Small office servers that must not stop run from two power supplies at once. When one fails, the other carries the computer while somebody replaces the dead one. We need that replaceable unit: a redundant server power supply module. Two slide into one cage, one above the other, and share a backplane. A failed module must not drag down the shared rails, and must be easy to tell from a good one.

The host needs 12 V at 16 A, 5 V at 24 A and 3.3 V at 15 A (28 A at most on the last two, 232 W on all three), -5 V and -12 V at 0.5 A, and 5 V standby at 2 A. The module moves its own air, from the backplane to the aisle, in a clean indoor room. The mains cord is a standard one with a C13 connector (IEC 60320).

The maker is a sheet-metal and electronics shop. It has no moulding machines and assembles by hand. Volume is 20,000 a year.

The cage is fixed:
- Its bay guides a case 85 mm wide and 41 mm high, ending 225 mm behind the cage's front face. Nothing may stand proud of the sliding faces.
- The socket takes a circuit board's edge 1.6 mm thick and 80 mm wide, 5 mm above the case's underside and 7 to 10 mm beyond its end, with 30 contacts a side at 2.54 mm.
- A key tab on the bay's floor needs a space 16 mm long and 5 mm wide, 20 mm right of centre seen from the aisle. An upside-down module must not reach the socket.
- An M3 thread in the front face lies 49 mm left of centre, 30.5 mm above the underside.

| Target | Limit |
|---|---|
| Continuous output, 100 to 240 V, 50 to 60 Hz | 250 W |
| Hold-up at full load | at least 16 ms |
| Air temperature rise | at most 20 K |
| Creepage, mains to outputs | at least 6.4 mm |
| Withdrawal pull; holding force at the cage | 120 N each |
| Standing out from the cage in service, without cord | at most 20 mm |
| Mass | at most 1.0 kg |
| Exchange | by hand, no tools, other module running |

---

## What the bay and the load ask for

I measure x from the case's backplane end, y from its centre line and z from its underside. The aisle face is at x = 225.

I allow for 77% efficiency, so 250 W out means about 325 W in and 75 W of heat. At an 18 K rise the air needed is 75 / (1.2 × 1005 × 18) = 3.5 l/s. I raise the 120 N forces to a design load of 134 N.

## Main choices

| Question | Chosen | Alternative | Why it loses |
|---|---|---|---|
| Case | folded base with a lid | extruded tube | the board's screws, driven from above, could not be reached |
| Front end | separate steel cap | aluminium base running the full 225 mm | 1 mm sheet above and below leaves 39 mm for a 40 mm fan, and aluminium is too weak at the handle |
| Fan | aisle end | backplane end | the board leaves only 33.4 mm under the lid |
| Heat | finned sinks in the air stream | devices on the case walls | 48.5 W would go into walls that lie against the cage, outside the air stream |
| Handle | folds down | fixed loop | 23.5 mm of finger room and a 3 mm bar stand out 26.5 mm; the limit is 20 |
| Energy store | mains boosted to 383 V | rectified mains | see below |

## Sixteen milliseconds from one capacitor

Hold-up takes at most 325 W × 0.016 s = 5.2 J. Rectified 100 V mains peaks at 141 V; sagging to 100 V, it would need 2 × 5.2 / (141² - 100²) = 1050 µF. From 383 V down to 220 V, 106 µF is enough. I fit 180 µF in a can 22 mm across and 30 mm tall.

One forward converter makes 5 V and 12 V with 3 and 7 turns against 54. At 220 V its duty is 12.8 / (220 × 7/54) = 0.45, just under the half that its equal reset winding allows. A saturable reactor trims 3.3 V, and a small flyback gives standby. Diodes and MOSFETs in series with the rails isolate a dead module. The fan runs from the shared bus, so that air is not drawn back through a dead module.

## Mains at one end, outputs at the other

The main board is its own plug. It is 195 mm long and stands 9 mm out of the case. The barrier between mains and outputs crosses it at x = 98, and transformers and optocouplers bridge it. The standby transformer is the tight one: its pin rows are 15 mm apart and its core takes 5, leaving 10 mm before the solder pads are taken off.

The board stands 5 mm above the case's underside. A 0.5 mm film covers the floor and rises up both walls beside most of the mains parts.

## Air past three sinks

The sinks carry 13 W (5 V and 3.3 V diodes), 16 W (12 V) and 19.5 W (mains devices). All are cut from one extrusion, 31.4 mm high, and screwed to board and lid. The two output sinks meet recesses in the lid. The mains sink stands on 2 mm spacers and meets the flat of the lid.

The rear grille opens about 1,090 mm² and the bulkhead's window about 1,380 mm² inside its edging. The fan's own annulus is 718 mm², so neither is the narrowest place; the cap's finger guard is, with about 640 mm² of slots.

## From the fingers to the board

Pull runs through handle, two pins, two posts, the fan's upper screws and ribbed frame, cap, bulkhead and base. Each of these screws' heads presses 67 N on 15 mm² of the fan's plastic, or 4.5 MPa, before tightening; the torque must still be set to suit the plastic.

- **Handle:** bar 3 mm deep and 4 mm wide over a 32 mm span. 134 × 32/4 / (4 × 3²/6) = 179 MPa, against 235 for mild steel.
- **Cap:** each post pulls 67 N, up to 6.5 mm from the nearest fold. If only a 10 mm strip of the 1 mm face works, the stress is 67 × 6.5 / (10/6) = 261 MPa. Aluminium 5052-H32 yields near 193 and mild steel at 235, so I use S355.
- **Lock:** a 2 mm plate on the cap carries an ear 15 mm wide. The screw is 6.5 mm outside the cap's edge: 134 × 6.5 / (15 × 2²/6) = 87 MPa. An ear of the cap's own 1 mm sheet would see 348 MPa, almost yield.

The thumb screw is captive and takes six turns for its 3 mm. The eleven screws in the sliding faces are countersunk; their heads are 0.7 mm deep in 1 mm sheet.

## Materials and processes

At 20,000 a year, dies suit all the sheet pieces.

| Pieces | Material | Process | What it asks of the shape |
|---|---|---|---|
| Base, lid | aluminium 5052-H32, 1 mm | stamped and folded | 1 mm inside radius, reliefs at flange ends |
| Rear grille | galvanised steel DX51D, 1 mm | stamped | raised collars for threads |
| Cap, bulkhead | steel S355, 1 mm | stamped, folded, plated | open corners |
| Lock plate | steel S235, 2 mm | stamped, spot-welded to the cap, plated | flat, with locating holes |
| Handle | steel S235 bar | bent, drilled, plated | one bend radius |
| Posts | brass C360 | turned, tapped, drilled, slotted | run-out below the thread |
| Sinks | aluminium 6063-T6 | extruded, sawn, tapped | fin gaps no deeper than three widths |
| Liner; thermal pad | flame-retardant polycarbonate; silicone | steel-rule die | simple outlines |
| Boards | FR-4; the main board has four layers of 2 oz copper | etched, soldered | no copper round sink screws |

Steel for base and lid would add about 0.25 kg (48,000 mm² of 1 mm sheet) and take the module to 1.1 kg.

## Bought parts

Without moulding machines, every moulded part is a catalogue one, such as the 40 × 40 × 20 mm fan, snap-in C14 inlet (it takes the C13 cord) and window edging. Standoffs, clinch nuts, captive screw, lamp, wound parts and semiconductors are bought too. The boards' small parts, such as the optocouplers and the series MOSFETs, are left out of the model.

## Order of assembly

1. Press standoffs, nuts and earth stud into the base; stick in the liner.
2. Screw devices to sinks and sinks to board; add wound parts and control card; solder.
3. Lower the board and set the grille's feet on it. The rear board screws hold both.
4. Screw on the bulkhead with its edging.
5. Fit lock screw, inlet, lamp, fan and handle to the cap. With the cap lying aside, bolt its earth lead to the stud.
6. Screw on the cap, plug in its leads through the window, and close the lid.

## Check against the brief

| Target | Verdict |
|---|---|
| 250 W, all rails, 100 to 240 V | to be tested |
| Hold-up 16 ms | to be tested; ½ × 180 µF × (383² - 220²) / 325 W = 27 ms |
| Air rise 20 K | to be tested; 18 K if the fan, 7.1 l/s in free air, delivers 3.5 |
| Creepage 6.4 mm | to be checked on the finished board; 10 mm past the standby transformer's core, less its solder pads |
| Pull and holding force 120 N | not shown: the sums above hold at 134 N, but the base's front flange (below) needs thicker sheet before the test |
| 20 mm in front | met: 14.5 mm at the posts, handle down |
| 1.0 kg | 0.85 kg by calculation, leaving 0.15 kg for small parts not in the model; to be weighed |
| Exchange by hand | to be tested; thumb screw and handle need no tool, but the grip is narrow for a 120 N pull |
| Bay, flush faces | met: 85 × 41 mm, no head proud; lock screw 49 mm left, 30.5 mm up |
| Socket | board met: 1.6 mm thick, 80 mm wide, 5 mm up, 9 mm out; its contacts are not in the model yet |
| Key | met: an upside-down module stops 16 mm short, more than its 9 mm tongue |
| Dead module leaves the rails up | to be tested; the fan's feed from the shared bus needs a fuse, not modelled yet |
| Dead module easy to tell | to be tested; the front lamp runs from the module's own 12 V, so it can stay lit when only another rail fails; it must follow a signal that watches them all |
| 20,000 a year | tooling chosen for it |

Weak spots still open:
- The 12 V rectifier's junction is estimated near 120 °C and the low rails' near 105 °C; both must be measured at full load against the chosen diodes' limits.
- The 5 V and 3.3 V diodes carry up to 24 A and 15 A in a small package rated for 40 A.
- Modules share load only by the voltage drop behind their regulated points, so sharing will be uneven; the split must be measured with two modules running.
- The standby transformer's bias voltage must be measured on a first sample, at no load and at 2 A.
- The base's front flange has the thinnest margin in the pull's path. An upper bulkhead nut takes up to 105 N, 5 mm from the bend; with half the flange's height working, that is 105 × 5 / (17.5 × 1²/6) = 180 MPa, against a typical 193 but a guaranteed 160 or so. The base needs thicker sheet before release: 1.2 mm brings 125 MPa, which must then be tested.
- The handle is 29 mm wide inside, which is tight for two fingers and too narrow for a hand. If users can't pull 120 N with it, the bar must bow out wider than its posts.

design.py (build123d, millimetres) builds the pieces and their assembly, and ends with product, the parts list, where each made piece names the folder of its shop programs. Its other words: bodies: what moves as one, the first standing still; joins: how the copies of a body hold; joints: a tree, each at 0 in the pose drawn; holds_by: the pair that keeps a setting, or hand, or load; stops: copies that meet at the end of a range; cables: drawn only; order: each copy with the way it comes from, and how far; show: about six seconds of the product at work; hosted: borne by the machine named in part_of; part_of: the larger machine; yearly: how many are made in a year; spec: the ratings, loads, sizes and flows of such a product; tools: tool points with their payload. Part 1 of 2:

FILE: design.py
"""Hot-swap 250 W server power module. The card edge is at x = 0, the fan end faces +x."""
import math

from build123d import *


# Case
L, W, H = 190, 85, 41
T, R = 1, 1  # sheet, inner bend radius
BEND, SIDE, MID = R + T, W / 2, H / 2
PLAY, RELIEF, CORNER = 0.1, 1.5, 1
M3, M3_CORE, M3_CLEAR, CLINCH_HOLE = 3, 2.5, 3.4, 4.2
SUNK_HEAD, SUNK_HOLE = 6, 4.6
COLLAR = 1.1  # height of an extruded, tapped hole

# Base
WALL_HOLE, WALL_HOLES = 3.5, [(6.5, 16), (12.5, 16), (22.5, 31.5), (42.5, 23.5), (51.5, 22.5), (53.5, 32)]
SLOT, SLOT_PITCH = 3.2, 6.2
WALL_SLOTS_X, WALL_SLOT = 93.5, 20
VENT_X, VENT_Z, VENT, VENT_PITCH, VENTS = 182.5, 23, (6.5, 2.5), 8, 4
SIDE_SCREW_Z, SIDE_SCREWS = 34, [(10, -1), (10, 1), (175, 1)]  # x and wall
RETURN_Y, RETURN_Z = {1: 27, -1: -30.5}, 5  # free edges of the flanges that carry the bulkhead
NUTS = [(y, z) for y in (-35.5, 35.5) for z in (11, 30)]
STANDOFF, STANDOFFS = 5, [(11, -34), (11, 34), (82.5, 34), (181, -34), (181, 34)]
KEY, KEY_Y = (16, 5), 20  # notch in the floor for the cage's key tab, which stops a module that is upside down

# Cover
RECESS, RECESS_R, RECESS_DEEP = (61, 14.5), 3, 2
RECESS_Y = 27  # three thicknesses from the bends
RECESSES = [(48.5, RECESS_Y), (48.5, -RECESS_Y), (146.5, -RECESS_Y)]
TOP_SLOTS, TOP_SLOT = (91.3, -23.2), 22
PIN_HOLE, PIN_HOLE_AT = 2, (101.5, 22)
TAB, NOTCH = (87, 108), 2
LIP_Y, LIP_Z, LIP_END = SIDE - T - PLAY, 35.5, {1: 181, -1: 187}  # inner flanges
EAR = 10  # width of the flange round a side screw

# Rear grille
GRILLE_Y, GRILLE_Z, GRILLE_RIM = LIP_Y - T - PLAY, (8.5, H - T - PLAY), 4.5
MESH, MESH_PITCH, MESH_COUNT = 5, 6.5, (11, 4)
FOOT = 8  # its feet lie under the two rear board screws

# Bulkhead and cap
FRONT, CAP_X, STRIP_X = 225, L + T, 203.5
CAP_EDGES = {1: 15.5, -1: -28.5}  # the cap is open over the fan between these
CAP_SCREWS = [(198, 21), (198, -34)]  # the pair underneath
CAP_NOTCH, CAP_NOTCH_Z, CAP_FOLD = 2.4, 34, 39.3  # the face's folds end short of the corners
WINDOW_Y, WINDOW, WINDOW_R = -2, (52, 29), 3  # for air and leads
EDGING_WALL, EDGING_LIP = 0.8, 2  # guards the leads in the window
STUD, STUD_L, STUD_Y, STUD_CLEAR = 4, 10, 34.5, 4.5  # earth: clinched in the base, it passes the bulkhead
WASHER_T, EARTH_NUT, LUG_T, LUG_BARREL, LUG_L = 0.5, (7, 2), 0.75, 3.3, 11  # on the earth stud
GUARD_RINGS, GUARD_SLOT, GUARD_SPOKE = (11.6, 17.2), 4, 1.6
LOCK, LOCK_HOLE, LOCK_TRAVEL = (-49, 30.5), 5.5, 3  # the modules lie one above the other, and the ear beside them
LOCK_T, LOCK_EAR, LOCK_ROOT = 2, 15, -26.5  # plate: sheet, width of its ear, its edge by the fan
PEG, PEG_H, PEGS = 3, 0.5, [(-34, MID), (-34, 33)]  # half-sheared in the cap, they locate that plate
LAMP, LAMP_D = (-34, 12), 3

# Fan: 40 mm frame, holes on a 32 square
FAN_Y, FAN_S, FAN_T, FAN_P = -6, 40, 20, 32
FAN_HOLE, FAN_FLANGE, FAN_RING, FAN_RIB, FAN_BORE, FAN_HUB, FAN_ARM, FAN_BLADES = 3.5, 3.5, 42, 6.5, 37.4, 22, 2.5, 7
FAN_YS = (FAN_Y - FAN_P / 2, FAN_Y + FAN_P / 2)
FAN_LOW, FAN_HIGH, FAN_BACK = MID - FAN_P / 2, MID + FAN_P / 2, FRONT - T - FAN_T

# Mains inlet: IEC 60320 C14, on its side
INLET_Y, INLET_Z, INLET_RIM, INLET_CUT, INLET_DEEP, INLET_TAB = 28.5, 22, (31, 24, 3), (27.5, 20), 16, 8
INLET_PINS = {"live": (-7, -2), "neutral": (7, -2), "earth": (0, 2)}
INLET_NOTCH = (5, 1.2, 2)  # takes the latch of a V-Lock cord

# Handle
POST_D, POST_L, POST_CHAMFER, POST_THREAD, POST_DRILL = 6, 14.5, 0.3, 6.2, 7
PIVOT, PIN, FORK, FORK_ROOT = 12, 1.5, 3.2, 3.3  # pivot from the cap; slot's floor behind the pivot
BAR, HANDLE_TAIL, HANDLE_EYE = (3, 4), 2.5, 1.8
HANDLE_DROP, HANDLE_R = 25, 5  # on the bar's centre line
OVERSWING = math.degrees(math.atan2(FORK_ROOT, POST_D / 2) - math.asin(BAR[1] / 2 / math.hypot(FORK_ROOT, POST_D / 2)))

# Main board: card edge 1.6 thick with 30 contacts a side at 2.54, for the maker's own backplane socket
PCB, BOARD_X, BOARD_W, BOARD_CHAMFER, BOARD_HOLE = 1.6, (-9, 186), 80, 1.5, 3.2
DECK = STANDOFF + PCB
LINER, LINER_X, LINER_HOLE = 0.5, (1, 187), 5
LINER_WALL_X, LINER_WALL_Z = (100, 168), 35  # folded up beside the mains parts
CARD, CARD_AT, CARD_PINS, CARD_ROW, CARD_HOLE, PITCH = (40, 28), (143, -34), 10, 4, 1, 2.54  # control card

# Heat sinks: one extruded section
SINK_Y, SINK_H = 26, H - T - RECESS_DEEP - DECK
WEB, FIN, FIN_PITCH, FIN_R = 5, 1.6, 5.8, 0.5
FINS_OUT, FINS_IN = (5, 10), (2, 8)  # count, reach
SINK_THREAD, SINK_DRILL, DEVICE_Z = 8, 10, SINK_H - FIN / 2 - 2.5 * FIN_PITCH
SINKS = {  # side, ends, lift off the board; x of the cover's screws, of the board's screws and of the devices
    "low": dict(side=1, ends=(17, 77), lift=0, top=(37, 60), foot=(22, 64), devices={"D10": 70, "D14": 56, "D11": 42}),
    "twelve": dict(side=-1, ends=(17, 77), lift=0, top=(54,), foot=(22, 64), devices={"D12": 70, "D15": 28, "D17": 42, "RT4": 56}),
    "mains": dict(side=1, ends=(88, 171.5), lift=RECESS_DEEP, top=(93,), foot=(93, 150), devices={"Q2": 119, "D2": 131, "Q1": 143, "D1": 160.5, "RT3": 91}),
}
PAD, PAD_X, PAD_H = 0.25, 111, 20.5  # insulates the mains devices: their leads creep 6 to the earthed sink

# Bought parts on the board
TO220 = dict(body=(10.2, 4.7, 15.9), tab=2.7, lead=(0.8, 0.5), hole=1.2, legs=[(-PITCH, -4), (0, -8), (PITCH, -4)])
GBU = dict(body=(22, 3.5, 18), tab=3.5, lead=(1.2, 0.5), hole=1.6, legs=[(k * PITCH, -4) for k in (-3, -1, 1, 3)])
SENSOR = dict(body=(6, 3.2, 11), tab=0.5, lead=(0.5, 0.5), hole=0.8, legs=[(k * PITCH / 2, -2) for k in (-1, 1)])
PACKAGES, PADDED = {"D1": GBU, "RT3": SENSOR, "RT4": SENSOR}, ("Q2", "D2", "Q1", "D1")
LEAD_DOWN = PCB + 1.2
BARRIER = 98  # between mains and outputs
WOUND = {  # place, size along x, y and z, pin diameter, pins
    "T1": ((BARRIER, -1.5), (33, 32, 28), 1.2, [(14, y) for y in (11.5, 3.5, -4.5, -11.5)] + [(-14, 12.5 - 5 * k) for k in range(6)]),
    "T2": ((BARRIER, -30), (18, 16, 16), 0.7, [(7.5, y) for y in (6, 2, -2, -6)] + [(-7.5, 4), (-7.5, -4)]),
    "L1": ((174.5, -21.5), (21, 11, 23), 0.8, [(6.5, 4), (6.5, -4), (-6.5, 4), (-6.5, -4)]),
    "L2": ((153, -9.5), (16, 31, 31), 1, [(4, 10.5), (-4, 10.5)]),
    "L3": ((68, 0), (16, 27, 29), 1.8, [(x, y) for y in (-9.5, 9.5, 0) for x in (5, -5)] + [(0, 0)]),
    "L4": ((42.5, 3), (10, 20, 22), 1.6, [(3, 6), (-3, -6)]),
    "L5": ((82.5, 22.5), (7, 13, 15), 1.4, [(0, -4), (0, 4)]),
    "C5": ((132, 1), (22, 22, 30), 1.8, [(0, 5), (0, -5)]),
}
PIN_PLAY, PLINTH, CORES = 0.2, 2, {"T1": 16.5, "T2": 5}  # the ferrite's thickness along x
PLUGS = {"mains": (180, 16), "fan": (80.5, -29.2), "lamp": (82.5, -35.3)}  # first pin of each connector

X, Y, Z = Vector(1, 0, 0), Vector(0, 1, 0), Vector(0, 0, 1)
ON, UNDER = (Align.CENTER, Align.CENTER, Align.MIN), (Align.CENTER, Align.CENTER, Align.MAX)


def facing(at, normal, across=None):
    return Location(Plane(at, x_dir=across or (Z if normal.X else X), z_dir=normal))


def wall(y):
    """Sketch plane in x and z; a plate drawn on it lies between y - T and y."""
    return Plane.XZ.offset(-y)


def plate(plane, *corners, t=T):
    """A panel of sheet; a third number rounds its corner."""
    with BuildPart() as panel:
        with BuildSketch(plane) as sketch:
            Polygon(*[c[:2] for c in corners], align=None)
            for x, y, r in (c for c in corners if len(c) == 3):
                fillet(sketch.vertices().sort_by_distance((x, y, 0))[0], r)
        extrude(amount=t, dir=plane.z_dir)
    return panel.part


def fold(start, end, u, v, t=T, r=R):
    """A square bend along the outside corner from start to end, whose legs run along u and v."""
    with BuildPart() as bend:
        with BuildSketch(Plane(Vector(start) + (u + v) * (r + t), x_dir=-u, z_dir=u.cross(v))):
            Circle(r + t)
            Circle(r, mode=Mode.SUBTRACT)
            Rectangle(r + t, r + t, align=Align.MIN, mode=Mode.INTERSECT)
        extrude(amount=(Vector(end) - start).length, dir=(Vector(end) - start).normalized())
    return bend.part


def sunk_hole():
    CounterSinkHole(SUNK_HOLE / 2, SUNK_HEAD / 2, T, 90)


def tapped_collar():
    """On the sheet's inner face."""
    Cylinder((M3 + T) / 2, COLLAR, align=ON)
    Cylinder(M3 / 2, 2 * COLLAR, mode=Mode.SUBTRACT)


def side_places(y):
    """Where the side screws pass a face y from the middle, looking inward."""
    return [facing((x, s * y, SIDE_SCREW_Z), Y * -s) for x, s in SIDE_SCREWS]


def key_notch(edge):
    far, near = KEY_Y + KEY[1] / 2, KEY_Y - KEY[1] / 2
    return [(edge, far, CORNER), (KEY[0], far, CORNER), (KEY[0], near, CORNER), (edge, near, CORNER)]


def make_base():
    inner, turn = SIDE - BEND, L - BEND
    with BuildPart() as base:
        add(plate(Plane.XY, (0, -inner), (L, -inner), (L, inner), (0, inner), *key_notch(0)))
        for s in (-1, 1):
            add(fold((0, s * SIDE, 0), (L, s * SIDE, 0), Y * -s, Z))
            add(plate(wall(s * SIDE + (s < 0) * T), (0, BEND), (L, BEND), (L, RETURN_Z - RELIEF), (turn - R, RETURN_Z - RELIEF, 0.7),
                      (turn - R, RETURN_Z, 0.7), (turn, RETURN_Z), (turn, H), (TAB[1] + 2 * PLAY, H), (TAB[1] + 2 * PLAY, H - T),
                      (TAB[0] - 2 * PLAY, H - T), (TAB[0] - 2 * PLAY, H), (0, H, CORNER)))
            add(fold((L, s * SIDE, RETURN_Z), (L, s * SIDE, H), -X, Y * -s))
            add(plate(Plane.YZ.offset(L - T), (s * inner, RETURN_Z), (RETURN_Y[s], RETURN_Z, CORNER), (RETURN_Y[s], H - T, CORNER),
                      (s * (inner - T), H - T), (s * inner, H)))
        with BuildSketch(wall(T - SIDE)):
            with Locations(*WALL_HOLES):
                Circle(WALL_HOLE / 2)
            with Locations((WALL_SLOTS_X, MID)), GridLocations(SLOT_PITCH, 0, 2, 1):
                RectangleRounded(SLOT, WALL_SLOT, CORNER)
            with Locations((VENT_X, VENT_Z)), GridLocations(0, VENT_PITCH, 1, VENTS):
                SlotOverall(*VENT)
        extrude(amount=T, mode=Mode.SUBTRACT)
        with Locations(*SIDE_SEATS):
            sunk_hole()
        with Locations(*[(x, y, T) for x, y in STANDOFFS], *[facing((L, y, z), X) for y, z in NUTS]):
            Hole(CLINCH_HOLE / 2, T)
        with Locations(facing((L, STUD_Y, MID), X)):
            Hole(STUD / 2, T)
    return base.part


def recess(z):
    """The shape that a recess pushes down from a face at z."""
    with BuildPart() as shape:
        with BuildSketch(Plane.XY.offset(z - RECESS_DEEP)):
            RectangleRounded(*RECESS, RECESS_R)
        with BuildSketch(Plane.XY.offset(z)):
            RectangleRounded(*[size + 2 * RECESS_DEEP for size in RECESS], RECESS_R + RECESS_DEEP)
        loft()
    return shape.part


def make_cover():
    inner = LIP_Y - BEND
    edge, foot = inner - T / 2, SIDE_SCREW_Z - EAR / 2
    with BuildPart() as cover:
        top = Plane.XY.offset(H - T)
        add(plate(top, (0, -edge), (L, -edge, CORNER), (L, edge), (0, edge)))
        add(plate(top, (LIP_END[1], edge), (L, edge), (L, inner), (L - BEND - PLAY, LIP_Y), (LIP_END[1], LIP_Y)))
        add(plate(top, (TAB[0], -SIDE), (TAB[1], -SIDE), (TAB[1], SIDE), (TAB[0], SIDE)))
        for s in (-1, 1):
            lip = wall(s * LIP_Y + (s < 0) * T)
            for x0, x1 in ((0, TAB[0] - NOTCH), (TAB[1] + NOTCH, LIP_END[s])):
                add(plate(top, (x0, s * edge), (x1, s * edge), (x1, s * inner), (x0, s * inner)))
                add(fold((x0, s * LIP_Y, H), (x1, s * LIP_Y, H), Y * -s, -Z))
                add(plate(lip, (x0, H - BEND), (x0, LIP_Z, CORNER), (x1, LIP_Z, CORNER), (x1, H - BEND)))
            for x in (x for x, side in SIDE_SCREWS if side == s):
                add(plate(lip, (x - EAR / 2, LIP_Z), (x - EAR / 2, foot, 2), (x + EAR / 2, foot, 2), (x + EAR / 2, LIP_Z)))
        with BuildSketch(top):
            with Locations(*[(x, s * SIDE) for x in (TAB[0] - NOTCH / 2, TAB[1] + NOTCH / 2) for s in (-1, 1)], (LIP_END[1] + NOTCH / 2, SIDE)):
                SlotOverall(2 * (SIDE - edge) + T, NOTCH, 90)
            with Locations(TOP_SLOTS), GridLocations(SLOT_PITCH, 0, 2, 1):
                SlotOverall(TOP_SLOT, SLOT, 90)
            with Locations(PIN_HOLE_AT):
                Circle(PIN_HOLE / 2)
        extrude(amount=T, mode=Mode.SUBTRACT)
        with Locations(*RECESSES):
            add(recess(H - T))
            add(recess(H), mode=Mode.SUBTRACT)
        with Locations(*TOP_SEATS):
            sunk_hole()
        with Locations(*side_places(LIP_Y - T)[:2]):
            Hole(M3_CLEAR / 2, T)
        with Locations(side_places(LIP_Y - T)[2]):
            Hole(CLINCH_HOLE / 2, T)
    return cover.part


def make_grille():
    (low, high), inner = GRILLE_Z, GRILLE_Y - BEND
    (x, y), top, ankle = STANDOFFS[1], H - BEND - PLAY, DECK + BEND
    heel, toe, tip = x - FOOT / 2, x + FOOT / 2, y - FOOT / 2
    with BuildPart() as grille:
        add(plate(Plane.YZ, (-inner, low), (inner, low), (inner, top), (inner - T, high), (T - inner, high), (-inner, top)))
        for s in (-1, 1):
            add(fold((0, s * GRILLE_Y, low), (0, s * GRILLE_Y, top), X, Y * -s))
            add(plate(wall(s * GRILLE_Y + (s < 0) * T), (BEND, low), (GRILLE_RIM, low, CORNER), (GRILLE_RIM, ankle + BEND, CORNER),
                      (heel, ankle + BEND, CORNER), (heel, ankle), (toe, ankle), (toe, top, 2), (BEND, top)))
            add(fold((heel, s * GRILLE_Y, DECK), (toe, s * GRILLE_Y, DECK), Y * -s, Z))
            add(plate(Plane.XY.offset(DECK), (heel, s * inner), (heel, s * tip, 2), (toe, s * tip, 2), (toe, s * inner)))
        with BuildSketch(Plane.YZ):
            with Locations((0, (low + high) / 2)), GridLocations(MESH_PITCH, MESH_PITCH, *MESH_COUNT):
                RectangleRounded(MESH, MESH, CORNER / 2)
        extrude(amount=T, mode=Mode.SUBTRACT)
        with Locations(*side_places(GRILLE_Y - T)[:2]):
            tapped_collar()
        with Locations(*BOARD_SEATS[:2]):
            Hole(M3_CLEAR / 2, T)
    return grille.part


def make_bulkhead():
    half = SIDE - BEND
    lugs = [(CAP_EDGES[1] + T / 2, half), (-half, CAP_EDGES[-1] - T / 2)]
    strip = (lugs[1][1] + RELIEF, lugs[0][0] - RELIEF)
    with BuildPart() as bulkhead:
        face = Plane.YZ.offset(L)
        rim = T + BEND + T / 2
        add(plate(face, *[(s * SIDE, z, CORNER) for s, z in ((-1, rim), (1, rim), (1, H - rim), (-1, H - rim))]))  # the cap's walls bear on it
        for z, down in ((0, Z), (H, -Z)):
            for (y0, y1), step in ((strip, 0), (lugs[0], T + PLAY), (lugs[1], T + PLAY)):  # the lugs lie under the cap
                level = z + down.Z * step
                add(plate(face, (y0, MID), (y1, MID), (y1, level + down.Z * BEND), (y0, level + down.Z * BEND)))
                add(fold((L, y0, level), (L, y1, level), X, down))
                add(plate(Plane.XY.offset(min(level, level + down.Z * T)), (L + BEND, y0), (STRIP_X, y0, CORNER), (STRIP_X, y1, CORNER), (L + BEND, y1)))
            with Locations(*[facing((x, y, z + down.Z * (2 * T + PLAY)), down) for x, y in CAP_SCREWS]):
                tapped_collar()
        with BuildSketch(face):
            with Locations((WINDOW_Y, MID)):
                RectangleRounded(*WINDOW, WINDOW_R)
            with Locations(*NUTS):
                Circle(M3_CLEAR / 2)
            with Locations((STUD_Y, MID)):
                Circle(STUD_CLEAR / 2)
        extrude(amount=T, mode=Mode.SUBTRACT)
    return bulkhead.part


def make_cap():
    inner, turn, back = SIDE - BEND, FRONT - BEND, FRONT - T - 2 * PLAY
    edge, rim = CAP_FOLD, BEND + T / 2
    with BuildPart() as cap:
        face = Plane.YZ.offset(FRONT - T)
        add(plate(face, (-SIDE, rim, CORNER), (SIDE, rim, CORNER), (SIDE, H - rim, CORNER), (-SIDE, H - rim, CORNER)))
        y0, y1 = CAP_EDGES[-1] + RELIEF, CAP_EDGES[1] - RELIEF
        add(plate(face, (y0, 0, CORNER), (y1, 0, CORNER), (y1, H, CORNER), (y0, H, CORNER)))
        for s, y in CAP_EDGES.items():
            add(plate(face, (y, BEND), (s * edge, BEND), (s * edge, H - BEND), (y, H - BEND)))
            add(fold((FRONT, y, H), (FRONT, s * edge, H), -X, -Z))
            add(plate(Plane.XY.offset(H - T), (turn, y), (CAP_X, y, CORNER), (CAP_X, s * inner), (turn - T / 2, s * inner),
                      (turn - T / 2, s * edge), (turn, s * edge)))
            add(fold((CAP_X, s * SIDE, H), (turn - T / 2, s * SIDE, H), Y * -s, -Z))
            add(plate(wall(s * SIDE + (s < 0) * T), (CAP_X, H - BEND), (turn - T / 2, H - BEND), (turn - T / 2, H - rim), (back, H - 2 * BEND),
                      (back, 0, CORNER), (CAP_X, 0, CORNER)))
            add(fold((FRONT, y, 0), (FRONT, s * edge, 0), -X, Z))
            add(plate(Plane.XY, (turn, y), (CAP_X, y, CORNER), (CAP_X, s * (SIDE - T - 2 * PLAY), CORNER), (turn - BEND, s * (SIDE - T - 2 * PLAY)), (turn, s * edge)))
        with BuildSketch(face):
            with Locations((FAN_Y, MID)):
                with GridLocations(FAN_P, FAN_P, 2, 2):
                    Circle(M3_CLEAR / 2)
                for r in GUARD_RINGS:
                    spoke = math.degrees(math.asin((GUARD_SPOKE + GUARD_SLOT) / 2 / r))
                    for quarter in range(4):
                        SlotArc(Edge.make_circle(r, start_angle=90 * quarter + spoke, end_angle=90 * quarter + 90 - spoke), GUARD_SLOT)
            with Locations((INLET_Y, INLET_Z)):
                RectangleRounded(*INLET_CUT, CORNER, rotation=90)
            with Locations(LAMP):
                Circle(LAMP_D / 2 + PLAY)
        extrude(amount=T, mode=Mode.SUBTRACT)
        with Locations(facing((CAP_X, -SIDE, CAP_NOTCH_Z), -Y)):
            Hole(CAP_NOTCH / 2, T)
        with Locations(*CAP_SEATS):
            sunk_hole()
        with Locations(*PEG_SEATS):
            Cylinder(PEG / 2, PEG_H, align=ON)
            with Locations((0, 0, -T)):
                Cylinder(PEG / 2, PEG_H, align=ON, mode=Mode.SUBTRACT)
    return cap.part


def make_lock_bracket():
    """A plate on the cap's face, from fold to fold; its ear meets the cage's face."""
    side, tip = T - SIDE, LOCK[0] - LOCK_EAR / 2
    under, top = LOCK[1] - LOCK_EAR / 2, LOCK[1] + LOCK_EAR / 2
    with BuildPart() as bracket:
        face = Plane.YZ.offset(FRONT)
        add(plate(face, (LOCK_ROOT, H - top, 2), (LOCK_ROOT, top, 2), (tip, top, 5), (tip, under, 5), (side, under, 2), (side, H - top, 2), t=LOCK_T))
        with BuildSketch(face):
            with Locations(LOCK):
                Circle(LOCK_HOLE / 2)
            with Locations(LAMP):
                Circle(LAMP_D / 2 + T / 2)
            with Locations(*PEGS):
                Circle((PEG + PLAY) / 2)
        extrude(amount=LOCK_T, mode=Mode.SUBTRACT)
    return bracket.part


def make_post():
    with BuildPart() as post:
        Cylinder(POST_D / 2, POST_L, align=ON)
        chamfer(post.edges().filter_by(GeomType.CIRCLE), POST_CHAMFER)
        Cylinder(M3 / 2, POST_THREAD, align=ON, mode=Mode.SUBTRACT)
        Cylinder(M3_CORE / 2, POST_DRILL, align=ON, mode=Mode.SUBTRACT)
        with Locations((0, 0, PIVOT - FORK_ROOT)):
            Box(POST_D, FORK, POST_L, align=ON, mode=Mode.SUBTRACT)
        with Locations(facing((0, 0, PIVOT), Y)):
            Hole(PIN / 2, POST_D)
    return post.part

def make_handle():
    """It hangs from its pivot, the y axis."""
    with BuildPart() as handle:
        with BuildLine(Plane.YZ) as path:
            FilletPolyline((-FAN_P / 2, HANDLE_TAIL), (-FAN_P / 2, -HANDLE_DROP), (FAN_P / 2, -HANDLE_DROP), (FAN_P / 2, HANDLE_TAIL), radius=HANDLE_R)
        with BuildSketch(Plane.XY.offset(HANDLE_TAIL)):
            with Locations((0, -FAN_P / 2)):
                Rectangle(BAR[1], BAR[0])
        sweep(path=path.line)
        with Locations(facing((0, 0, 0), Y)):
            Hole(HANDLE_EYE / 2, FAN_P)
    return handle.part


def sink_section():
    """In y and z; the devices lie on the web's -y face."""
    with BuildSketch() as section:
        Rectangle(WEB, SINK_H, align=(Align.CENTER, Align.MIN))
        for way, (count, reach) in ((1, FINS_OUT), (-1, FINS_IN)):
            with Locations(*[(way * (WEB + reach) / 2, SINK_H - FIN / 2 - k * FIN_PITCH) for k in range(count)]):
                Rectangle(reach, FIN)
        fillet(section.vertices(), FIN_R)
    return section.sketch


def sink_ends(name):
    return sorted(SINKS[name]["side"] * x for x in SINKS[name]["ends"])


def sink_holes(name):
    """Mouths of a sink's holes, with their way out: for the cover, for the board, and through the web for the devices."""
    sink = SINKS[name]
    s = sink["side"]
    return ([((s * x, 0, SINK_H), Z) for x in sink["top"]], [((s * x, 0, 0), -Z) for x in sink["foot"]],
            [((s * x, -WEB / 2, DEVICE_Z), -Y) for x in sink["devices"].values()])


def make_sink(name):
    start, end = sink_ends(name)
    top, foot, through = sink_holes(name)
    with BuildPart() as sink:
        with BuildSketch(Plane.YZ.offset(start)):
            add(sink_section())
        extrude(amount=end - start)
        with Locations(*[facing(*hole) for hole in top + foot]):
            CounterBoreHole(M3_CORE / 2, M3 / 2, SINK_THREAD, SINK_DRILL)
        with Locations(*[facing(*hole) for hole in top]):
            CounterSinkHole(M3 / 2, SUNK_HOLE / 2, T, 90)
        with Locations(*[facing(*hole) for hole in through]):
            Hole(M3 / 2, WEB)
    return sink.part


def make_low_rail_sink():
    return make_sink("low")


def make_twelve_volt_sink():
    return make_sink("twelve")


def make_mains_sink():
    return make_sink("mains")


def make_liner():
    (x0, x1), (w0, w1), inner, side = LINER_X, LINER_WALL_X, SIDE - BEND, SIDE - T
    with BuildPart() as liner:
        add(plate(Plane.XY.offset(T), (x0, -inner, CORNER), (x1, -inner, CORNER), (x1, inner, CORNER), (x0, inner, CORNER), *key_notch(x0), t=LINER))
        for s in (-1, 1):
            add(fold((w0, s * side, T), (w1, s * side, T), Y * -s, Z, LINER, R - LINER))
            add(plate(wall(s * side + (s < 0) * LINER), (w0, BEND), (w1, BEND), (w1, LINER_WALL_Z, 2), (w0, LINER_WALL_Z, 2), t=LINER))
        with Locations(*[(x, y, T + LINER) for x, y in STANDOFFS]):
            Hole(LINER_HOLE / 2, LINER)
    return liner.part


def make_thermal_pad():
    """In the product's x, and in height over the foot of the mains sink."""
    sink = SINKS["mains"]
    with BuildPart() as pad:
        add(plate(Plane.XY, *[(x, y, CORNER) for x, y in ((PAD_X, 0), (sink["ends"][1], 0), (sink["ends"][1], PAD_H), (PAD_X, PAD_H))], t=PAD))
        with Locations(*[(sink["devices"][ref], DEVICE_Z) for ref in PADDED]):
            Hole(BOARD_HOLE / 2, PAD)
    return pad.part


def board_outline():
    (x0, x1), y, c = BOARD_X, BOARD_W / 2, BOARD_CHAMFER
    return [(x0 + c, -y), (x1, -y), (x1, y), (x0 + c, y), (x0, y - c), (x0, c - y)]


def lead_holes():
    """Hole diameter and places for each bought part that stands on the main board."""
    holes = {ref: (d + PIN_PLAY, [(x + u, y + v) for u, v in pins]) for ref, ((x, y), _, d, pins) in WOUND.items()}
    for ref in (ref for sink in SINKS.values() for ref in sink["devices"]):
        package = PACKAGES.get(ref, TO220)
        holes[ref] = (package["hole"], [tuple((device_place(ref) * Location(leg)).position)[:2] for leg in package["legs"]])
    holes["J5"] = (CARD_HOLE, [(CARD_AT[0] + x, CARD_AT[1]) for x in HEADER_PINS])
    return holes


def make_main_board():
    with BuildPart() as board:
        with BuildSketch():
            Polygon(*board_outline(), align=None)
            with Locations(*STANDOFFS, *SINK_FEET):
                Circle(BOARD_HOLE / 2, mode=Mode.SUBTRACT)
            for d, places in lead_holes().values():
                with Locations(*places):
                    Circle(d / 2, mode=Mode.SUBTRACT)
        extrude(amount=PCB)
    return board.part


def make_control_card():
    with BuildPart() as card:
        with BuildSketch():
            Rectangle(*CARD, align=(Align.CENTER, Align.MIN))
            with Locations(*[(x, CARD_ROW) for x in HEADER_PINS]):
                Circle(CARD_HOLE / 2, mode=Mode.SUBTRACT)
        extrude(amount=PCB)
    return card.part


# Bought parts

def make_header():
    with BuildPart() as header:
        Box(CARD_PINS * PITCH, PITCH, PITCH, align=ON)
        with Locations(*[(x, 0, CARD_ROW + 0.32) for x in HEADER_PINS]):
            Box(0.64, 0.64, CARD_ROW + LEAD_DOWN, align=UNDER)
            Box(0.64, PITCH / 2 + LEAD_DOWN, 0.64, align=(Align.CENTER, Align.MAX, Align.MAX))
    return header.part


def make_device(package, lift=0):
    """An insulated power package with formed leads; its back lies on y = 0, the board on z = 0."""
    (wide, thick, tall), hole = package["body"], DEVICE_Z + lift
    top, back, lead = hole + 3.3, (Align.CENTER, Align.MAX, Align.MAX), package["lead"]
    with BuildPart() as device:
        with Locations((0, 0, top)):
            Box(wide, package["tab"], tall, align=back)
        with Locations((0, 0, top - 6.7)):
            Box(wide, thick, tall - 6.7, align=back)
        with Locations(facing((0, 0, hole), Y)):
            Hole(BOARD_HOLE / 2, thick)
        for x, y in package["legs"]:
            with Locations((x, -2.5, top - tall)):
                Box(*lead, 1.5, align=back)
            with Locations((x, -2.5, top - tall - 1)):
                Box(lead[0], -2.5 - y, lead[1], align=back)
            with Locations((x, y, top - tall - 1)):
                Box(*lead, top - tall - 1 + LEAD_DOWN, align=UNDER)
    return device.part


def make_sensor(lift=0):
    """A thermistor potted in a ring lug, on two leads; it lies as a power package does."""
    (ring, thick, tall), hole = SENSOR["body"], DEVICE_Z + lift
    with BuildPart() as sensor:
        with BuildSketch(Plane.XZ):
            with Locations((0, hole - ring / 3)):
                SlotOverall(tall, ring, 90)
            with Locations((0, hole)):
                Circle(BOARD_HOLE / 2, mode=Mode.SUBTRACT)
        extrude(amount=SENSOR["tab"])
        with Locations((0, -thick / 2, hole - ring * 2 / 3)):
            Box(ring * 2 / 3, thick, tall / 2, align=UNDER)
        with Locations(*[(x, y, hole - ring) for x, y in SENSOR["legs"]]):
            Cylinder(SENSOR["lead"][0] / 2, hole - ring + LEAD_DOWN, align=UNDER)
    return sensor.part


def make_wound(ref):
    """A transformer, a ring choke on its plinth, or the bulk capacitor."""
    _, (long, wide, tall), d, pins = WOUND[ref]
    with BuildPart() as part:
        if ref[0] == "C":
            Cylinder(long / 2, tall, align=ON)
            fillet(part.edges().filter_by(GeomType.CIRCLE), 1)
        elif ref[0] == "T":
            Box(long, wide, PLINTH, align=ON)
            with Locations((0, 0, PLINTH)):
                Box(CORES[ref], wide, tall - PLINTH, align=ON)  # taped ferrite core, on the bobbin's plinth
            with Locations((0, 0, (tall + PLINTH) / 2)):
                Cylinder(0.42 * wide, 0.65 * tall)  # taped windings
        else:
            ring, thick = max(long, wide), min(long, wide)
            Box(long, wide, PLINTH + 0.5, align=ON)
            with BuildSketch(Plane.XY.offset(tall - ring / 2)):
                with Locations((0, ring / 3) if wide > long else (ring / 3, 0)):
                    RectangleRounded(thick, ring / 3, ring / 8, rotation=0 if wide > long else 90)
            revolve(axis=Axis((0, 0, tall - ring / 2), X if wide > long else Y))
        with Locations(*pins):
            Cylinder(d / 2, LEAD_DOWN, align=UNDER)
    return part.part


def make_fan_frame():
    """Its outlet face lies on z = 0."""
    with BuildPart() as frame:
        with BuildSketch(Plane.XY, Plane.XY.offset(FAN_T - FAN_FLANGE)):
            RectangleRounded(FAN_S, FAN_S, 3.4)
        extrude(amount=FAN_FLANGE)
        with BuildSketch():
            Circle(FAN_RING / 2)
            with GridLocations(FAN_P, FAN_P, 2, 2):
                Circle(FAN_RIB / 2)
            Rectangle(FAN_S, FAN_S, mode=Mode.INTERSECT)
        extrude(amount=FAN_T)
        Hole(FAN_BORE / 2, FAN_T)
        with GridLocations(FAN_P, FAN_P, 2, 2):
            Hole(FAN_HOLE / 2, FAN_T)
        Cylinder(FAN_HUB / 2, FAN_ARM, align=ON)
        with PolarLocations((FAN_BORE + FAN_HUB) / 4, 4):
            Box((FAN_BORE - FAN_HUB) / 2 + 1, GUARD_SPOKE, FAN_ARM, align=ON)
    return frame.part


def make_fan_rotor():
    low, high, tip = FAN_ARM + 0.4, FAN_T - 0.5, FAN_BORE / 2 - 0.6
    with BuildPart() as blade:
        for r, lean in ((FAN_HUB / 2 - 2, 62), (tip + 1, 48)):
            with BuildSketch(Plane.YZ.offset(r)):
                with Locations((0, (low + high) / 2)):
                    Rectangle(0.8 * (high - low) / math.sin(math.radians(lean)), 0.9, rotation=lean)
        loft()
        Cylinder(tip, high, align=ON, mode=Mode.INTERSECT)
    with BuildPart() as rotor:
        with Locations((0, 0, low)):
            Cylinder(FAN_HUB / 2, high - low, align=ON)
        with PolarLocations(0, FAN_BLADES):
            add(blade.part)
    return rotor.part


def make_inlet():
    """The back of its rim lies on z = 0; the earth pin stands 3 ahead of the others."""
    floor = INLET_RIM[2] - 16.5
    with BuildPart() as inlet:
        with BuildSketch():
            RectangleRounded(*INLET_RIM[:2], 2)
        extrude(amount=INLET_RIM[2])
        with BuildSketch():
            RectangleRounded(*[size - 0.4 for size in INLET_CUT], 2.3)
        extrude(amount=-INLET_DEEP)
        with BuildSketch(Plane.XY.offset(floor)) as recess:
            Rectangle(24.4, 16.4)
            chamfer(recess.vertices().group_by(Axis.Y)[-1], 5)
        extrude(amount=INLET_RIM[2] - floor, mode=Mode.SUBTRACT)
        with Locations((0, 16.4 / 2, -T)):
            Box(INLET_NOTCH[0], 2 * INLET_NOTCH[1], INLET_NOTCH[2], align=ON, mode=Mode.SUBTRACT)
        for pole, (x, y) in INLET_PINS.items():
            with Locations((x, y, floor)):
                Box(2, 4, 15.5 if pole == "earth" else 12.5, align=ON)
            with Locations((x, y, -INLET_DEEP)):
                Box(0.8, 6.3, INLET_TAB, align=UNDER)
        with BuildSketch(Plane.XZ):  # snaps behind the panel
            root = INLET_CUT[0] / 2 - 0.5
            Polygon((root, -T - PLAY), (root, -8), (root + 1.5, -T - PLAY), align=None)
            mirror(about=Plane.YZ)
        extrude(amount=4, both=True)
    return inlet.part


def make_lock_retainer():
    with BuildPart() as retainer:
        Cylinder(LOCK_HOLE / 2 + PLAY, T, align=UNDER)  # knurled shank, bites into the sheet
        Cylinder(4.2, 5, align=ON)
        Hole(M3 / 2 + PLAY, 5)
    return retainer.part


def make_lock_screw():
    """Undone, as its spring holds it."""
    with BuildPart() as screw:
        with BuildSketch(Plane.XY.offset(LOCK_TRAVEL + 0.5)):
            Circle(5.3)
            with PolarLocations(5.4, 24):
                Circle(0.4, mode=Mode.SUBTRACT)
        extrude(amount=8)
        Cylinder(4.3, 5 + LOCK_TRAVEL, align=ON, mode=Mode.SUBTRACT)
        with Locations((0, 0, -LOCK_T)):
            Cylinder(M3 / 2, 6 + LOCK_TRAVEL + LOCK_T, align=ON)
        with Locations((0, 0, LOCK_TRAVEL + 8.5)):
            cross()
    return screw.part


def make_lamp():
    with BuildPart() as lamp:
        Cylinder(LAMP_D / 2, 5.2, align=ON)
        fillet(lamp.edges().sort_by(Axis.Z)[-1], 1.4)
        Cylinder(1.9, 1, align=ON)
        with GridLocations(PITCH, 0, 2, 1):
            Box(0.5, 0.5, 4, align=UNDER)
    return lamp.part


def cross():
    with BuildPart(mode=Mode.PRIVATE) as recess:
        Cone(0.4, 1.6, 1.6, align=UNDER)
        with GridLocations(2.7, 2.7, 2, 2):
            Box(2, 2, 4, mode=Mode.SUBTRACT)
    add(recess.part, mode=Mode.SUBTRACT)


def make_sunk_screw(length):
    with BuildPart() as screw:
        Cone(SUNK_HOLE / 2, SUNK_HEAD / 2, (SUNK_HEAD - SUNK_HOLE) / 2, align=UNDER)
        Cylinder(M3 / 2, length, align=UNDER)
        chamfer(screw.edges().sort_by(Axis.Z)[0], 0.3)
        cross()
    return screw.part


def make_pan_screw(length):
    with BuildPart() as screw:
        Cylinder(2.8, 2.4, align=ON)
        fillet(screw.edges().sort_by(Axis.Z)[-1], 1.2)
        Cylinder(M3 / 2, length, align=UNDER)
        chamfer(screw.edges().sort_by(Axis.Z)[0], 0.3)
        with Locations((0, 0, 2.4)):
            cross()
    return screw.part


def make_ring(outside, bore, tall):
    with BuildPart() as ring:
        Cylinder(outside / 2, tall, align=ON)
        Hole(bore / 2, tall)
    return ring.part


def make_clinch_nut():
    with BuildPart() as nut:
        Cylinder(3.15, 1.5, align=ON)
        Cylinder(CLINCH_HOLE / 2, 0.9, align=UNDER)
        Hole(M3 / 2, 1.5)
    return nut.part


def make_nut(d, flats, tall):
    with BuildPart() as nut:
        with BuildSketch():
            RegularPolygon(flats / 2, 6, major_radius=False)
            Circle(d / 2, mode=Mode.SUBTRACT)
        extrude(amount=tall)
    return nut.part


def make_rod(d, length):
    with BuildPart() as rod:
        Cylinder(d / 2, length, align=ON)
    return rod.part


def make_toothed_washer():
    with BuildPart() as washer:
        add(make_ring(8, 4.3, WASHER_T))
        with PolarLocations(4, 8):
            Box(2, 1, 2, mode=Mode.SUBTRACT)
    return washer.part


def make_earth_lug():
    with BuildPart() as lug:
        Cylinder(4, LUG_T, align=ON)
        Box(7, 2.8, LUG_T, align=(Align.MIN, Align.CENTER, Align.MIN))
        with Locations(facing((LUG_L, 0, LUG_BARREL / 2), X)):
            Cylinder(LUG_BARREL / 2, 4.8, align=UNDER)
        Hole(2.15, 1)
    return lug.part


def make_edging():
    """A channel pushed over the window's rim; the sheet lies between z = 0 and T."""
    with BuildPart() as edging:
        with BuildSketch(Plane.XY.offset(-EDGING_WALL), Plane.XY.offset(T)):
            RectangleRounded(*WINDOW, WINDOW_R)
            offset(amount=EDGING_LIP)
        extrude(amount=EDGING_WALL)
        with BuildSketch():
            RectangleRounded(*WINDOW, WINDOW_R)
        extrude(amount=T)
        with BuildSketch():
            RectangleRounded(*WINDOW, WINDOW_R)
            offset(amount=-EDGING_WALL)
        extrude(amount=2 * T, both=True, mode=Mode.SUBTRACT)
    return edging.part


# Places
HEADER_PINS = [(k - (CARD_PINS - 1) / 2) * PITCH for k in range(CARD_PINS)]
SINK_FEET = [(x, s["side"] * SINK_Y) for s in SINKS.values() for x in s["foot"]]
TOP_SEATS = [Location((x, s["side"] * SINK_Y, DECK + s["lift"] + SINK_H + T)) for s in SINKS.values() for x in s["top"]]
SIDE_SEATS = [facing((x, s * SIDE, SIDE_SCREW_Z), Y * s) for x, s in SIDE_SCREWS]
CAP_SEATS = [facing((x, y, z), out) for z, out in ((H, Z), (0, -Z)) for x, y in CAP_SCREWS]
BOARD_SEATS = [Location((x, y, DECK + T * (k < 2))) for k, (x, y) in enumerate(STANDOFFS)]  # the first two on the grille's feet
PEG_SEATS = [facing((FRONT, *peg), X) for peg in PEGS]
LOCK_SEAT = facing((FRONT + LOCK_T, *LOCK), X)
LUG_X = L + T + WASHER_T + EARTH_NUT[1]
EARTH_WASHERS = (L + T, LUG_X + LUG_T)  # one bites the bulkhead, one locks the lug's own nut


def sink_place(name):
    s = SINKS[name]
    return Location((0, s["side"] * SINK_Y, DECK + s["lift"]), 90 - 90 * s["side"])


def device_place(ref):
    s = next(s for s in SINKS.values() if ref in s["devices"])
    return Location((s["devices"][ref], s["side"] * (SINK_Y - WEB / 2 - PAD * (ref in PADDED)), DECK), 90 - 90 * s["side"])


def device_screw(ref, sink):
    return device_place(ref) * facing((0, -PACKAGES.get(ref, TO220)["tab"], DEVICE_Z + sink["lift"]), -Y)


def on_deck(ref):
    return Location((*WOUND[ref][0], DECK)) * make_wound(ref)


if __name__ == "__main__":
    pan = {length: make_pan_screw(length) for length in (5, 6, 8, 10, 25)}
    short_sunk, long_sunk = make_sunk_screw(5), make_sunk_screw(8)
    diode, raised = make_device(TO220), make_device(TO220, RECESS_DEEP)
    post, pin, standoff, clinch_nut = make_post(), make_rod(PIN, POST_D), make_ring(CLINCH_HOLE, M3, STANDOFF), make_clinch_nut()
    spacer, fan_nut = make_ring(6, BOARD_HOLE, RECESS_DEEP), make_nut(M3, 5.5, 2.4)
    fan, washer, earth_nut = facing((FRONT - T, FAN_Y, MID), -X), make_toothed_washer(), make_nut(STUD, *EARTH_NUT)
    assembly = Compound(children=[
        Location() * make_base(),  # Base-1
        Location() * make_cover(),  # Cover-1
        Location() * make_grille(),  # Rear grille-1
        Location() * make_bulkhead(),  # Bulkhead-1
        Location() * make_cap(),  # Front cap-1
        Location() * make_lock_bracket(),  # Lock bracket-1
        *[facing((FRONT, y, FAN_HIGH), X) * post for y in FAN_YS],  # Handle post
        Location((FRONT + PIVOT, FAN_Y, FAN_HIGH)) * make_handle(),  # Handle-1
        *[facing((FRONT + PIVOT, y - POST_D / 2, FAN_HIGH), Y) * pin for y in FAN_YS],  # Pivot pin
        Location() * make_liner(),  # Liner-1
        Location((0, 0, STANDOFF)) * make_main_board(),  # Main board-1
        facing((CARD_AT[0], CARD_AT[1] - PITCH / 2 - PCB, DECK), Y, -X) * make_control_card(),  # Control card-1
        Location((*CARD_AT, DECK)) * make_header(),  # Card header-1
        sink_place("low") * make_low_rail_sink(),  # Low rail sink-1
        sink_place("twelve") * make_twelve_volt_sink(),  # Twelve volt sink-1
        sink_place("mains") * make_mains_sink(),  # Mains sink-1
        facing((0, SINK_Y - WEB / 2, DECK + RECESS_DEEP), -Y) * make_thermal_pad(),  # Thermal pad-1
        *[device_place(ref) * diode for ref in ("D10", "D14", "D11")],  # Low rail rectifier
        device_place("D12") * diode,  # Twelve volt rectifier-1
        *[device_place(ref) * diode for ref in ("D15", "D17")],  # ORing diode
        device_place("Q2") * raised,  # Forward MOSFET-1
        device_place("D2") * raised,  # Boost diode-1
        device_place("Q1") * raised,  # Boost MOSFET-1
        device_place("D1") * make_device(GBU, RECESS_DEEP),  # Bridge rectifier-1
        device_place("RT3") * make_sensor(RECESS_DEEP),  # Mains sink sensor-1
        device_place("RT4") * make_sensor(),  # Output sink sensor-1
        on_deck("T1"),  # Main transformer-1
        on_deck("T2"),  # Standby transformer-1
        on_deck("L1"),  # Filter choke-1
        on_deck("L2"),  # Boost choke-1
        on_deck("L3"),  # Output choke-1
        on_deck("L4"),  # Low rail choke-1
        on_deck("L5"),  # Saturable reactor-1
        on_deck("C5"),  # Bulk capacitor-1
        fan * make_fan_frame(),  # Fan frame-1
        fan * make_fan_rotor(),  # Fan rotor-1
        facing((FRONT, INLET_Y, INLET_Z), X, -Z) * make_inlet(),  # Mains inlet-1
        LOCK_SEAT * make_lock_retainer(),  # Lock retainer-1
        LOCK_SEAT * make_lock_screw(),  # Thumb screw-1
        facing((FRONT - T - 1, *LAMP), X) * make_lamp(),  # Status LED-1
        *[Location((x, y, 0)) * standoff for x, y in STANDOFFS],  # Standoff
        *[facing((L - T, y, z), -X) * clinch_nut for y, z in NUTS],  # Clinch nut
        side_places(LIP_Y - T)[2] * clinch_nut,  # Clinch nut-5
        facing((L, WINDOW_Y, MID), X, Y) * make_edging(),  # Window edging-1
        *[Location((x, SINK_Y, DECK)) * spacer for x in SINKS["mains"]["foot"]],  # Sink spacer
        facing((L - T, STUD_Y, MID), X) * make_rod(STUD, STUD_L),  # Earth stud-1
        *[facing((x, STUD_Y, MID), X) * washer for x in EARTH_WASHERS],  # Toothed washer
        facing((LUG_X, STUD_Y, MID), X, -Y) * make_earth_lug(),  # Earth lug-1
        *[facing((x + WASHER_T, STUD_Y, MID), X) * earth_nut for x in EARTH_WASHERS],  # Earth nut
        *[seat * long_sunk for seat in TOP_SEATS],  # Cover screw
        *[seat * short_sunk for seat in SIDE_SEATS + CAP_SEATS],  # Case screw
        *[seat * pan[6] for seat in BOARD_SEATS],  # Board screw
        *[facing((L + T, y, z), X) * pan[5] for y, z in NUTS],  # Bulkhead screw
        *[device_screw(ref, s) * pan[8] for s in SINKS.values() for ref in s["devices"]],  # Device screw
        *[facing((x, y, STANDOFF), -Z) * pan[8] for x, y in SINK_FEET[:4]],  # Sink screw
        *[facing((x, y, STANDOFF), -Z) * pan[10] for x, y in SINK_FEET[4:]],  # Long sink screw
        *[facing((FAN_BACK, y, FAN_HIGH), -X) * pan[25] for y in FAN_YS],  # Fan screw
        *[facing((FRONT, y, FAN_LOW), X) * pan[25] for y in FAN_YS],  # Fan screw

        *[facing((FAN_BACK, y, FAN_LOW), -X) * fan_nut for y in FAN_YS],  # Fan nut
    ])


def made(folder, material, finish):
    return {"folder": folder, "material": material, "finish": finish}


def bought(name, material, finish, grams, **more):
    return {"bought": name, "material": material, "finish": finish, "grams": grams, **more}


def m3_thread(start, end):
    return [{"male": True, "d": M3, "pitch": 0.5, "from": [0, 0, start], "to": [0, 0, end]}]


def copies(name, *numbers):
    return [f"{name}-{n}" for n in numbers]


def put(what, way, travel=50):
    return {"put": [what] if isinstance(what, str) else what, "from": way, "travel": travel}


def wire(d, colour, *points):
    return {"d": d, "finish": colour + " plastic", "through": [["case", at, way] for at, way in points]}


def mains_wire(pole, colour, pin, *way):
    """0.75 mm2, soldered and sleeved on the inlet's tab."""
    x, y = PLUGS["mains"][0], PLUGS["mains"][1] + 7.92 * pin
    u, v = INLET_PINS[pole]
    return wire(2.2, colour, ((TAB_X, INLET_Y + v, INLET_Z - u), -X), *way, ((x + 3.5, y, 33), -X), ((x, y, DECK + 12), -Z))


def front_lead(plug, pin, start, way):
    """It runs in the sleeve, along the near wall, to its plug on the output side."""
    (x, y), turn = PLUGS[plug], math.radians(72 * (pin + 3 * (plug == "lamp")))
    aside = Vector(0, math.cos(turn), math.sin(turn)) * 0.85
    colour = {"fan": ("red", "black", "yellow"), "lamp": ("black", "red")}[plug][pin]
    return wire(1, colour, (start, way), *[(at + aside, -X) for at in SLEEVE], ((x + 2 * pin, y, DECK + 6), -Z))


def earth_wire():
    loop = [((TAB_X + 3, 16.5, 28), Z), ((TAB_X + 1, 28, 35.5), Y), ((TAB_X + 2, 39.5, 20), -Z), ((LUG_X + 2, 28, 7), -Y), ((LUG_X + 2, 16, 14), Z)]
    return wire(2.2, "green", ((TAB_X + 4, INLET_Y + INLET_PINS["earth"][1], INLET_Z), -Y), *loop, ((LUG_X + LUG_BARREL / 2, STUD_Y - LUG_L, MID), Y))


SLEEVE = [Vector(x, y, 31.5) for x, y in ((FAN_BACK - 3, -28), (L, -24), (LINER_WALL_X[1], -39), (BARRIER - 8, -39))]
TAB_X = FRONT - INLET_DEEP - INLET_TAB
FAN = "axial fan 40 x 40 x 20, 12 V 2.8 W 15 CFM 320 Pa, ribbed frame, locked-rotor signal"
LOCK_UNIT = "captive panel screw M3, sprung, self-clinching"
PTC = "PTC thermistor 100 C in a ring lug M3"
DEVICES = {"Low rail sink": copies("Low rail rectifier", 1, 2, 3),
           "Twelve volt sink": ["Twelve volt rectifier-1", *copies("ORing diode", 1, 2), "Output sink sensor-1"],
           "Mains sink": ["Forward MOSFET-1", "Boost diode-1", "Boost MOSFET-1", "Bridge rectifier-1", "Mains sink sensor-1"]}
MAGNETICS = [name + "-1" for name in ("Main transformer", "Standby transformer", "Filter choke", "Boost choke", "Output choke",
                                      "Low rail choke", "Saturable reactor", "Bulk capacitor")]


def sink_group(sink, screws, way, *pad):
    """Without a pad the devices go on with thermal grease, which is no piece"""
    return {"group": sink, "steps": [{"put": [sink + "-1"]}, *pad, put(DEVICES[sink], way), put(copies("Device screw", *screws), way)]}


product = {
    "name": "Hot-swap 250 W server power module",
    "yearly": 20000,
    "part_of": "redundant power supply cage of a server",
    "pieces": {
        "Base": made("base", "aluminium 5052-H32", "aluminium"),
        "Cover": made("cover", "aluminium 5052-H32", "aluminium"),
        "Rear grille": made("rear_grille", "galvanised steel DX51D", "zinc steel"),
        "Bulkhead": made("bulkhead", "structural steel S355", "brass"),
        "Front cap": made("front_cap", "structural steel S355", "brass"),
        "Lock bracket": made("lock_bracket", "mild steel S235", "brass"),
        "Handle post": made("handle_post", "brass C360", "brass"),
        "Handle": made("handle", "mild steel S235", "brass"),
        "Liner": made("liner", "PC V0", "black plastic"),
        "Thermal pad": made("thermal_pad", "silicone", "light grey rubber"),  # filled to 3 W/mK, on glass cloth
        "Main board": {"folder": "main_board", "material": "FR4"},
        "Control card": {"folder": "control_card", "material": "FR4"},
        "Low rail sink": made("low_rail_sink", "aluminium 6063-T6", "aluminium"),
        "Twelve volt sink": made("twelve_volt_sink", "aluminium 6063-T6", "aluminium"),
        "Mains sink": made("mains_sink", "aluminium 6063-T6", "aluminium"),
        "Card header": bought("right-angle pin header 1 x 10, 2.54", "PBT-GF30 V0", "black plastic", 0.6),
        # Each loss is at its rail's full current. 5 V has a forward (3 W) and a freewheel package; the three together lose 13 W at most
        "Low rail rectifier": bought("dual Schottky diode 45 V 40 A, TO-220F, 7.5 W", "epoxy", "black plastic", 2),
        "Twelve volt rectifier": bought("dual trench Schottky diode 100 V 40 A, TO-220F, 9 W", "epoxy", "black plastic", 2),
        "ORing diode": bought("dual Schottky diode 30 V 40 A, TO-220F, 3.5 W", "epoxy", "black plastic", 2),
        "Forward MOSFET": bought("MOSFET 900 V 11 A, TO-220F, 8 W", "epoxy", "black plastic", 2),
        "Boost MOSFET": bought("MOSFET 600 V 20 A, TO-220F, 5 W", "epoxy", "black plastic", 2),
        "Boost diode": bought("dual ultrafast diode 600 V 8 A, TO-220F, 1.5 W", "epoxy", "black plastic", 2),
        "Bridge rectifier": bought("bridge rectifier 800 V 8 A, GBU, 5 W", "epoxy", "black plastic", 4),
        "Mains sink sensor": bought(PTC, "brass, tinned", "tin", 0.6),
        "Output sink sensor": bought(PTC, "brass, tinned", "tin", 0.6),
        "Main transformer": bought("forward transformer PQ32/25, turns 54:54:3:7, reinforced, core taped, loss 4 W", "ferrite and copper", "dark grey plastic", 80),
        "Standby transformer": bought("flyback transformer EE16, 5 V 2 A with 17 V bias, reinforced, core taped, pin rows 15 apart", "ferrite and copper", "dark grey plastic", 9),
        "Filter choke": bought("common-mode choke 2 x 5 mH 4 A", "ferrite and copper", "copper", 14),
        "Boost choke": bought("ring choke 600 uH, 450 uH at 6 A, 90 turns on a 27 mm High Flux 60 core, taped, loss 4.5 W", "nickel-iron powder and copper", "copper", 52),
        "Output choke": bought("coupled ring choke 6.5 uH 24 A, 35 uH 16 A, tapped 35 uH 1 A, loss 2 W", "iron powder and copper", "copper", 52),
        "Low rail choke": bought("ring choke 6 uH 15 A", "iron powder and copper", "copper", 17),
        "Saturable reactor": bought("amorphous saturable reactor 15 A", "cobalt alloy and copper", "copper", 5),
        "Bulk capacitor": bought("electrolytic capacitor 180 uF 420 V 105 C, 22 x 30, snap-in pins 4 long", "aluminium", "black plastic", 17),
        "Fan frame": bought(FAN, "PBT-GF30 V0", "black plastic", 21),
        "Fan rotor": bought(FAN, "PBT-GF30 V0", "black plastic", 14),
        "Mains inlet": bought("IEC appliance inlet C14, 10 A, snap-in, 1 mm panel, notched for V-Lock cords", "PA6 V0", "black plastic", 11),
        "Lock retainer": bought(LOCK_UNIT, "steel", "nickel", 1.8),
        "Thumb screw": bought(LOCK_UNIT, "steel", "nickel", 3.5, threads=m3_thread(3, -LOCK_T)),
        "Status LED": {"bought": "LED 3", "finish": "green plastic"},
        "Pivot pin": bought("spring pin ISO 8752 1.5 x 6", "stainless steel 420", "stainless steel", 0.06),  # solid, at its fitted size
        "Standoff": {"bought": "STANDOFF M3x5"},
        "Clinch nut": {"bought": "CLINCH M3"},
        "Sink spacer": bought("spacer sleeve 3.2 x 6 x 2", "PA6-GF30 V0", "white plastic", 0.05),
        "Window edging": bought("grommet edging for 1 mm sheet, 155 long", "PA6 V0", "black plastic", 0.9, flexible=True),
        "Earth stud": {"bought": "STUD M4x10"},
        "Toothed washer": bought("toothed lock washer DIN 6797 A 4.3", "spring steel", "zinc steel", 0.1),
        "Earth lug": bought("uninsulated crimp ring terminal M4, 0.5-1.5 mm2", "copper, tinned", "tin", 0.6),
        "Earth nut": {"bought": "ISO4035 M4"},
        "Cover screw": bought("undercut countersunk cross-head screw M3x8", "steel", "stainless steel", 0.5, threads=m3_thread(-0.8, -8)),
        "Case screw": bought("undercut countersunk cross-head screw M3x5", "steel", "nickel", 0.35, threads=m3_thread(-0.8, -5)),
        "Board screw": {"bought": "ISO7045 M3x6"},
        "Bulkhead screw": {"bought": "ISO7045 M3x5"},
        "Device screw": {"bought": "ISO7045 M3x8"},
        "Sink screw": {"bought": "ISO7045 M3x8"},
        "Long sink screw": {"bought": "ISO7045 M3x10"},
        "Fan screw": bought("pan head screw ISO 7045 M3x25 with locking patch", "steel", "zinc steel", 1.5, threads=m3_thread(0, -25)),
        "Fan nut": {"bought": "ISO4032 M3"},
    },
    "bodies": {"case": ["Base-1"], "handle": ["Handle-1"], "rotor": ["Fan rotor-1"], "thumb screw": ["Thumb screw-1"]},
    "joins": [
        *[[part, "Base-1", "press"] for part in copies("Standoff", 1, 2, 3, 4, 5) + copies("Clinch nut", 1, 2, 3, 4)],
        *[[part, "Main board-1", "solder"] for part in [*sum(DEVICES.values(), []), *MAGNETICS, "Card header-1"]],
        *[[f"Pivot pin-{n}", f"Handle post-{n}", "press"] for n in (1, 2)],
        ["Card header-1", "Control card-1", "solder"],
        *[[part, "Main board-1", "glue"] for part in [*MAGNETICS, "Control card-1"]],  # silicone beads carry their weight
        ["Liner-1", "Base-1", "glue"],  # by its adhesive back
        ["Clinch nut-5", "Cover-1", "press"],
        ["Lock bracket-1", "Front cap-1", "weld"],  # four spot welds, before plating
        ["Earth stud-1", "Base-1", "press"],
        ["Lock retainer-1", "Lock bracket-1", "press"],
        ["Mains inlet-1", "Front cap-1", "snap"],
        ["Status LED-1", "Front cap-1", "glue"],
    ],
    "joints": [
        {"name": "handle", "type": "hinge", "on": "case", "moves": "handle", "at": [FRONT + PIVOT, FAN_Y, FAN_HIGH], "axis": -Y,
         "range": [-OVERSWING, 180 + OVERSWING], "holds_by": "hand"},  # let go, it hangs by its weight
        {"name": "fan", "type": "hinge", "on": "case", "moves": "rotor", "at": [FRONT - T, FAN_Y, MID], "axis": X},
        {"name": "lock", "type": "screw", "on": "case", "moves": "thumb screw", "at": LOCK_SEAT.position, "axis": -X, "pitch": 0.5,
         "range": [0, LOCK_TRAVEL / 0.5 * 360], "hosted": True},
    ],
    "stops": [{"joint": "handle", "at": at, "between": ["Handle-1", "Handle post-1"]} for at in (-OVERSWING, 180 + OVERSWING)],
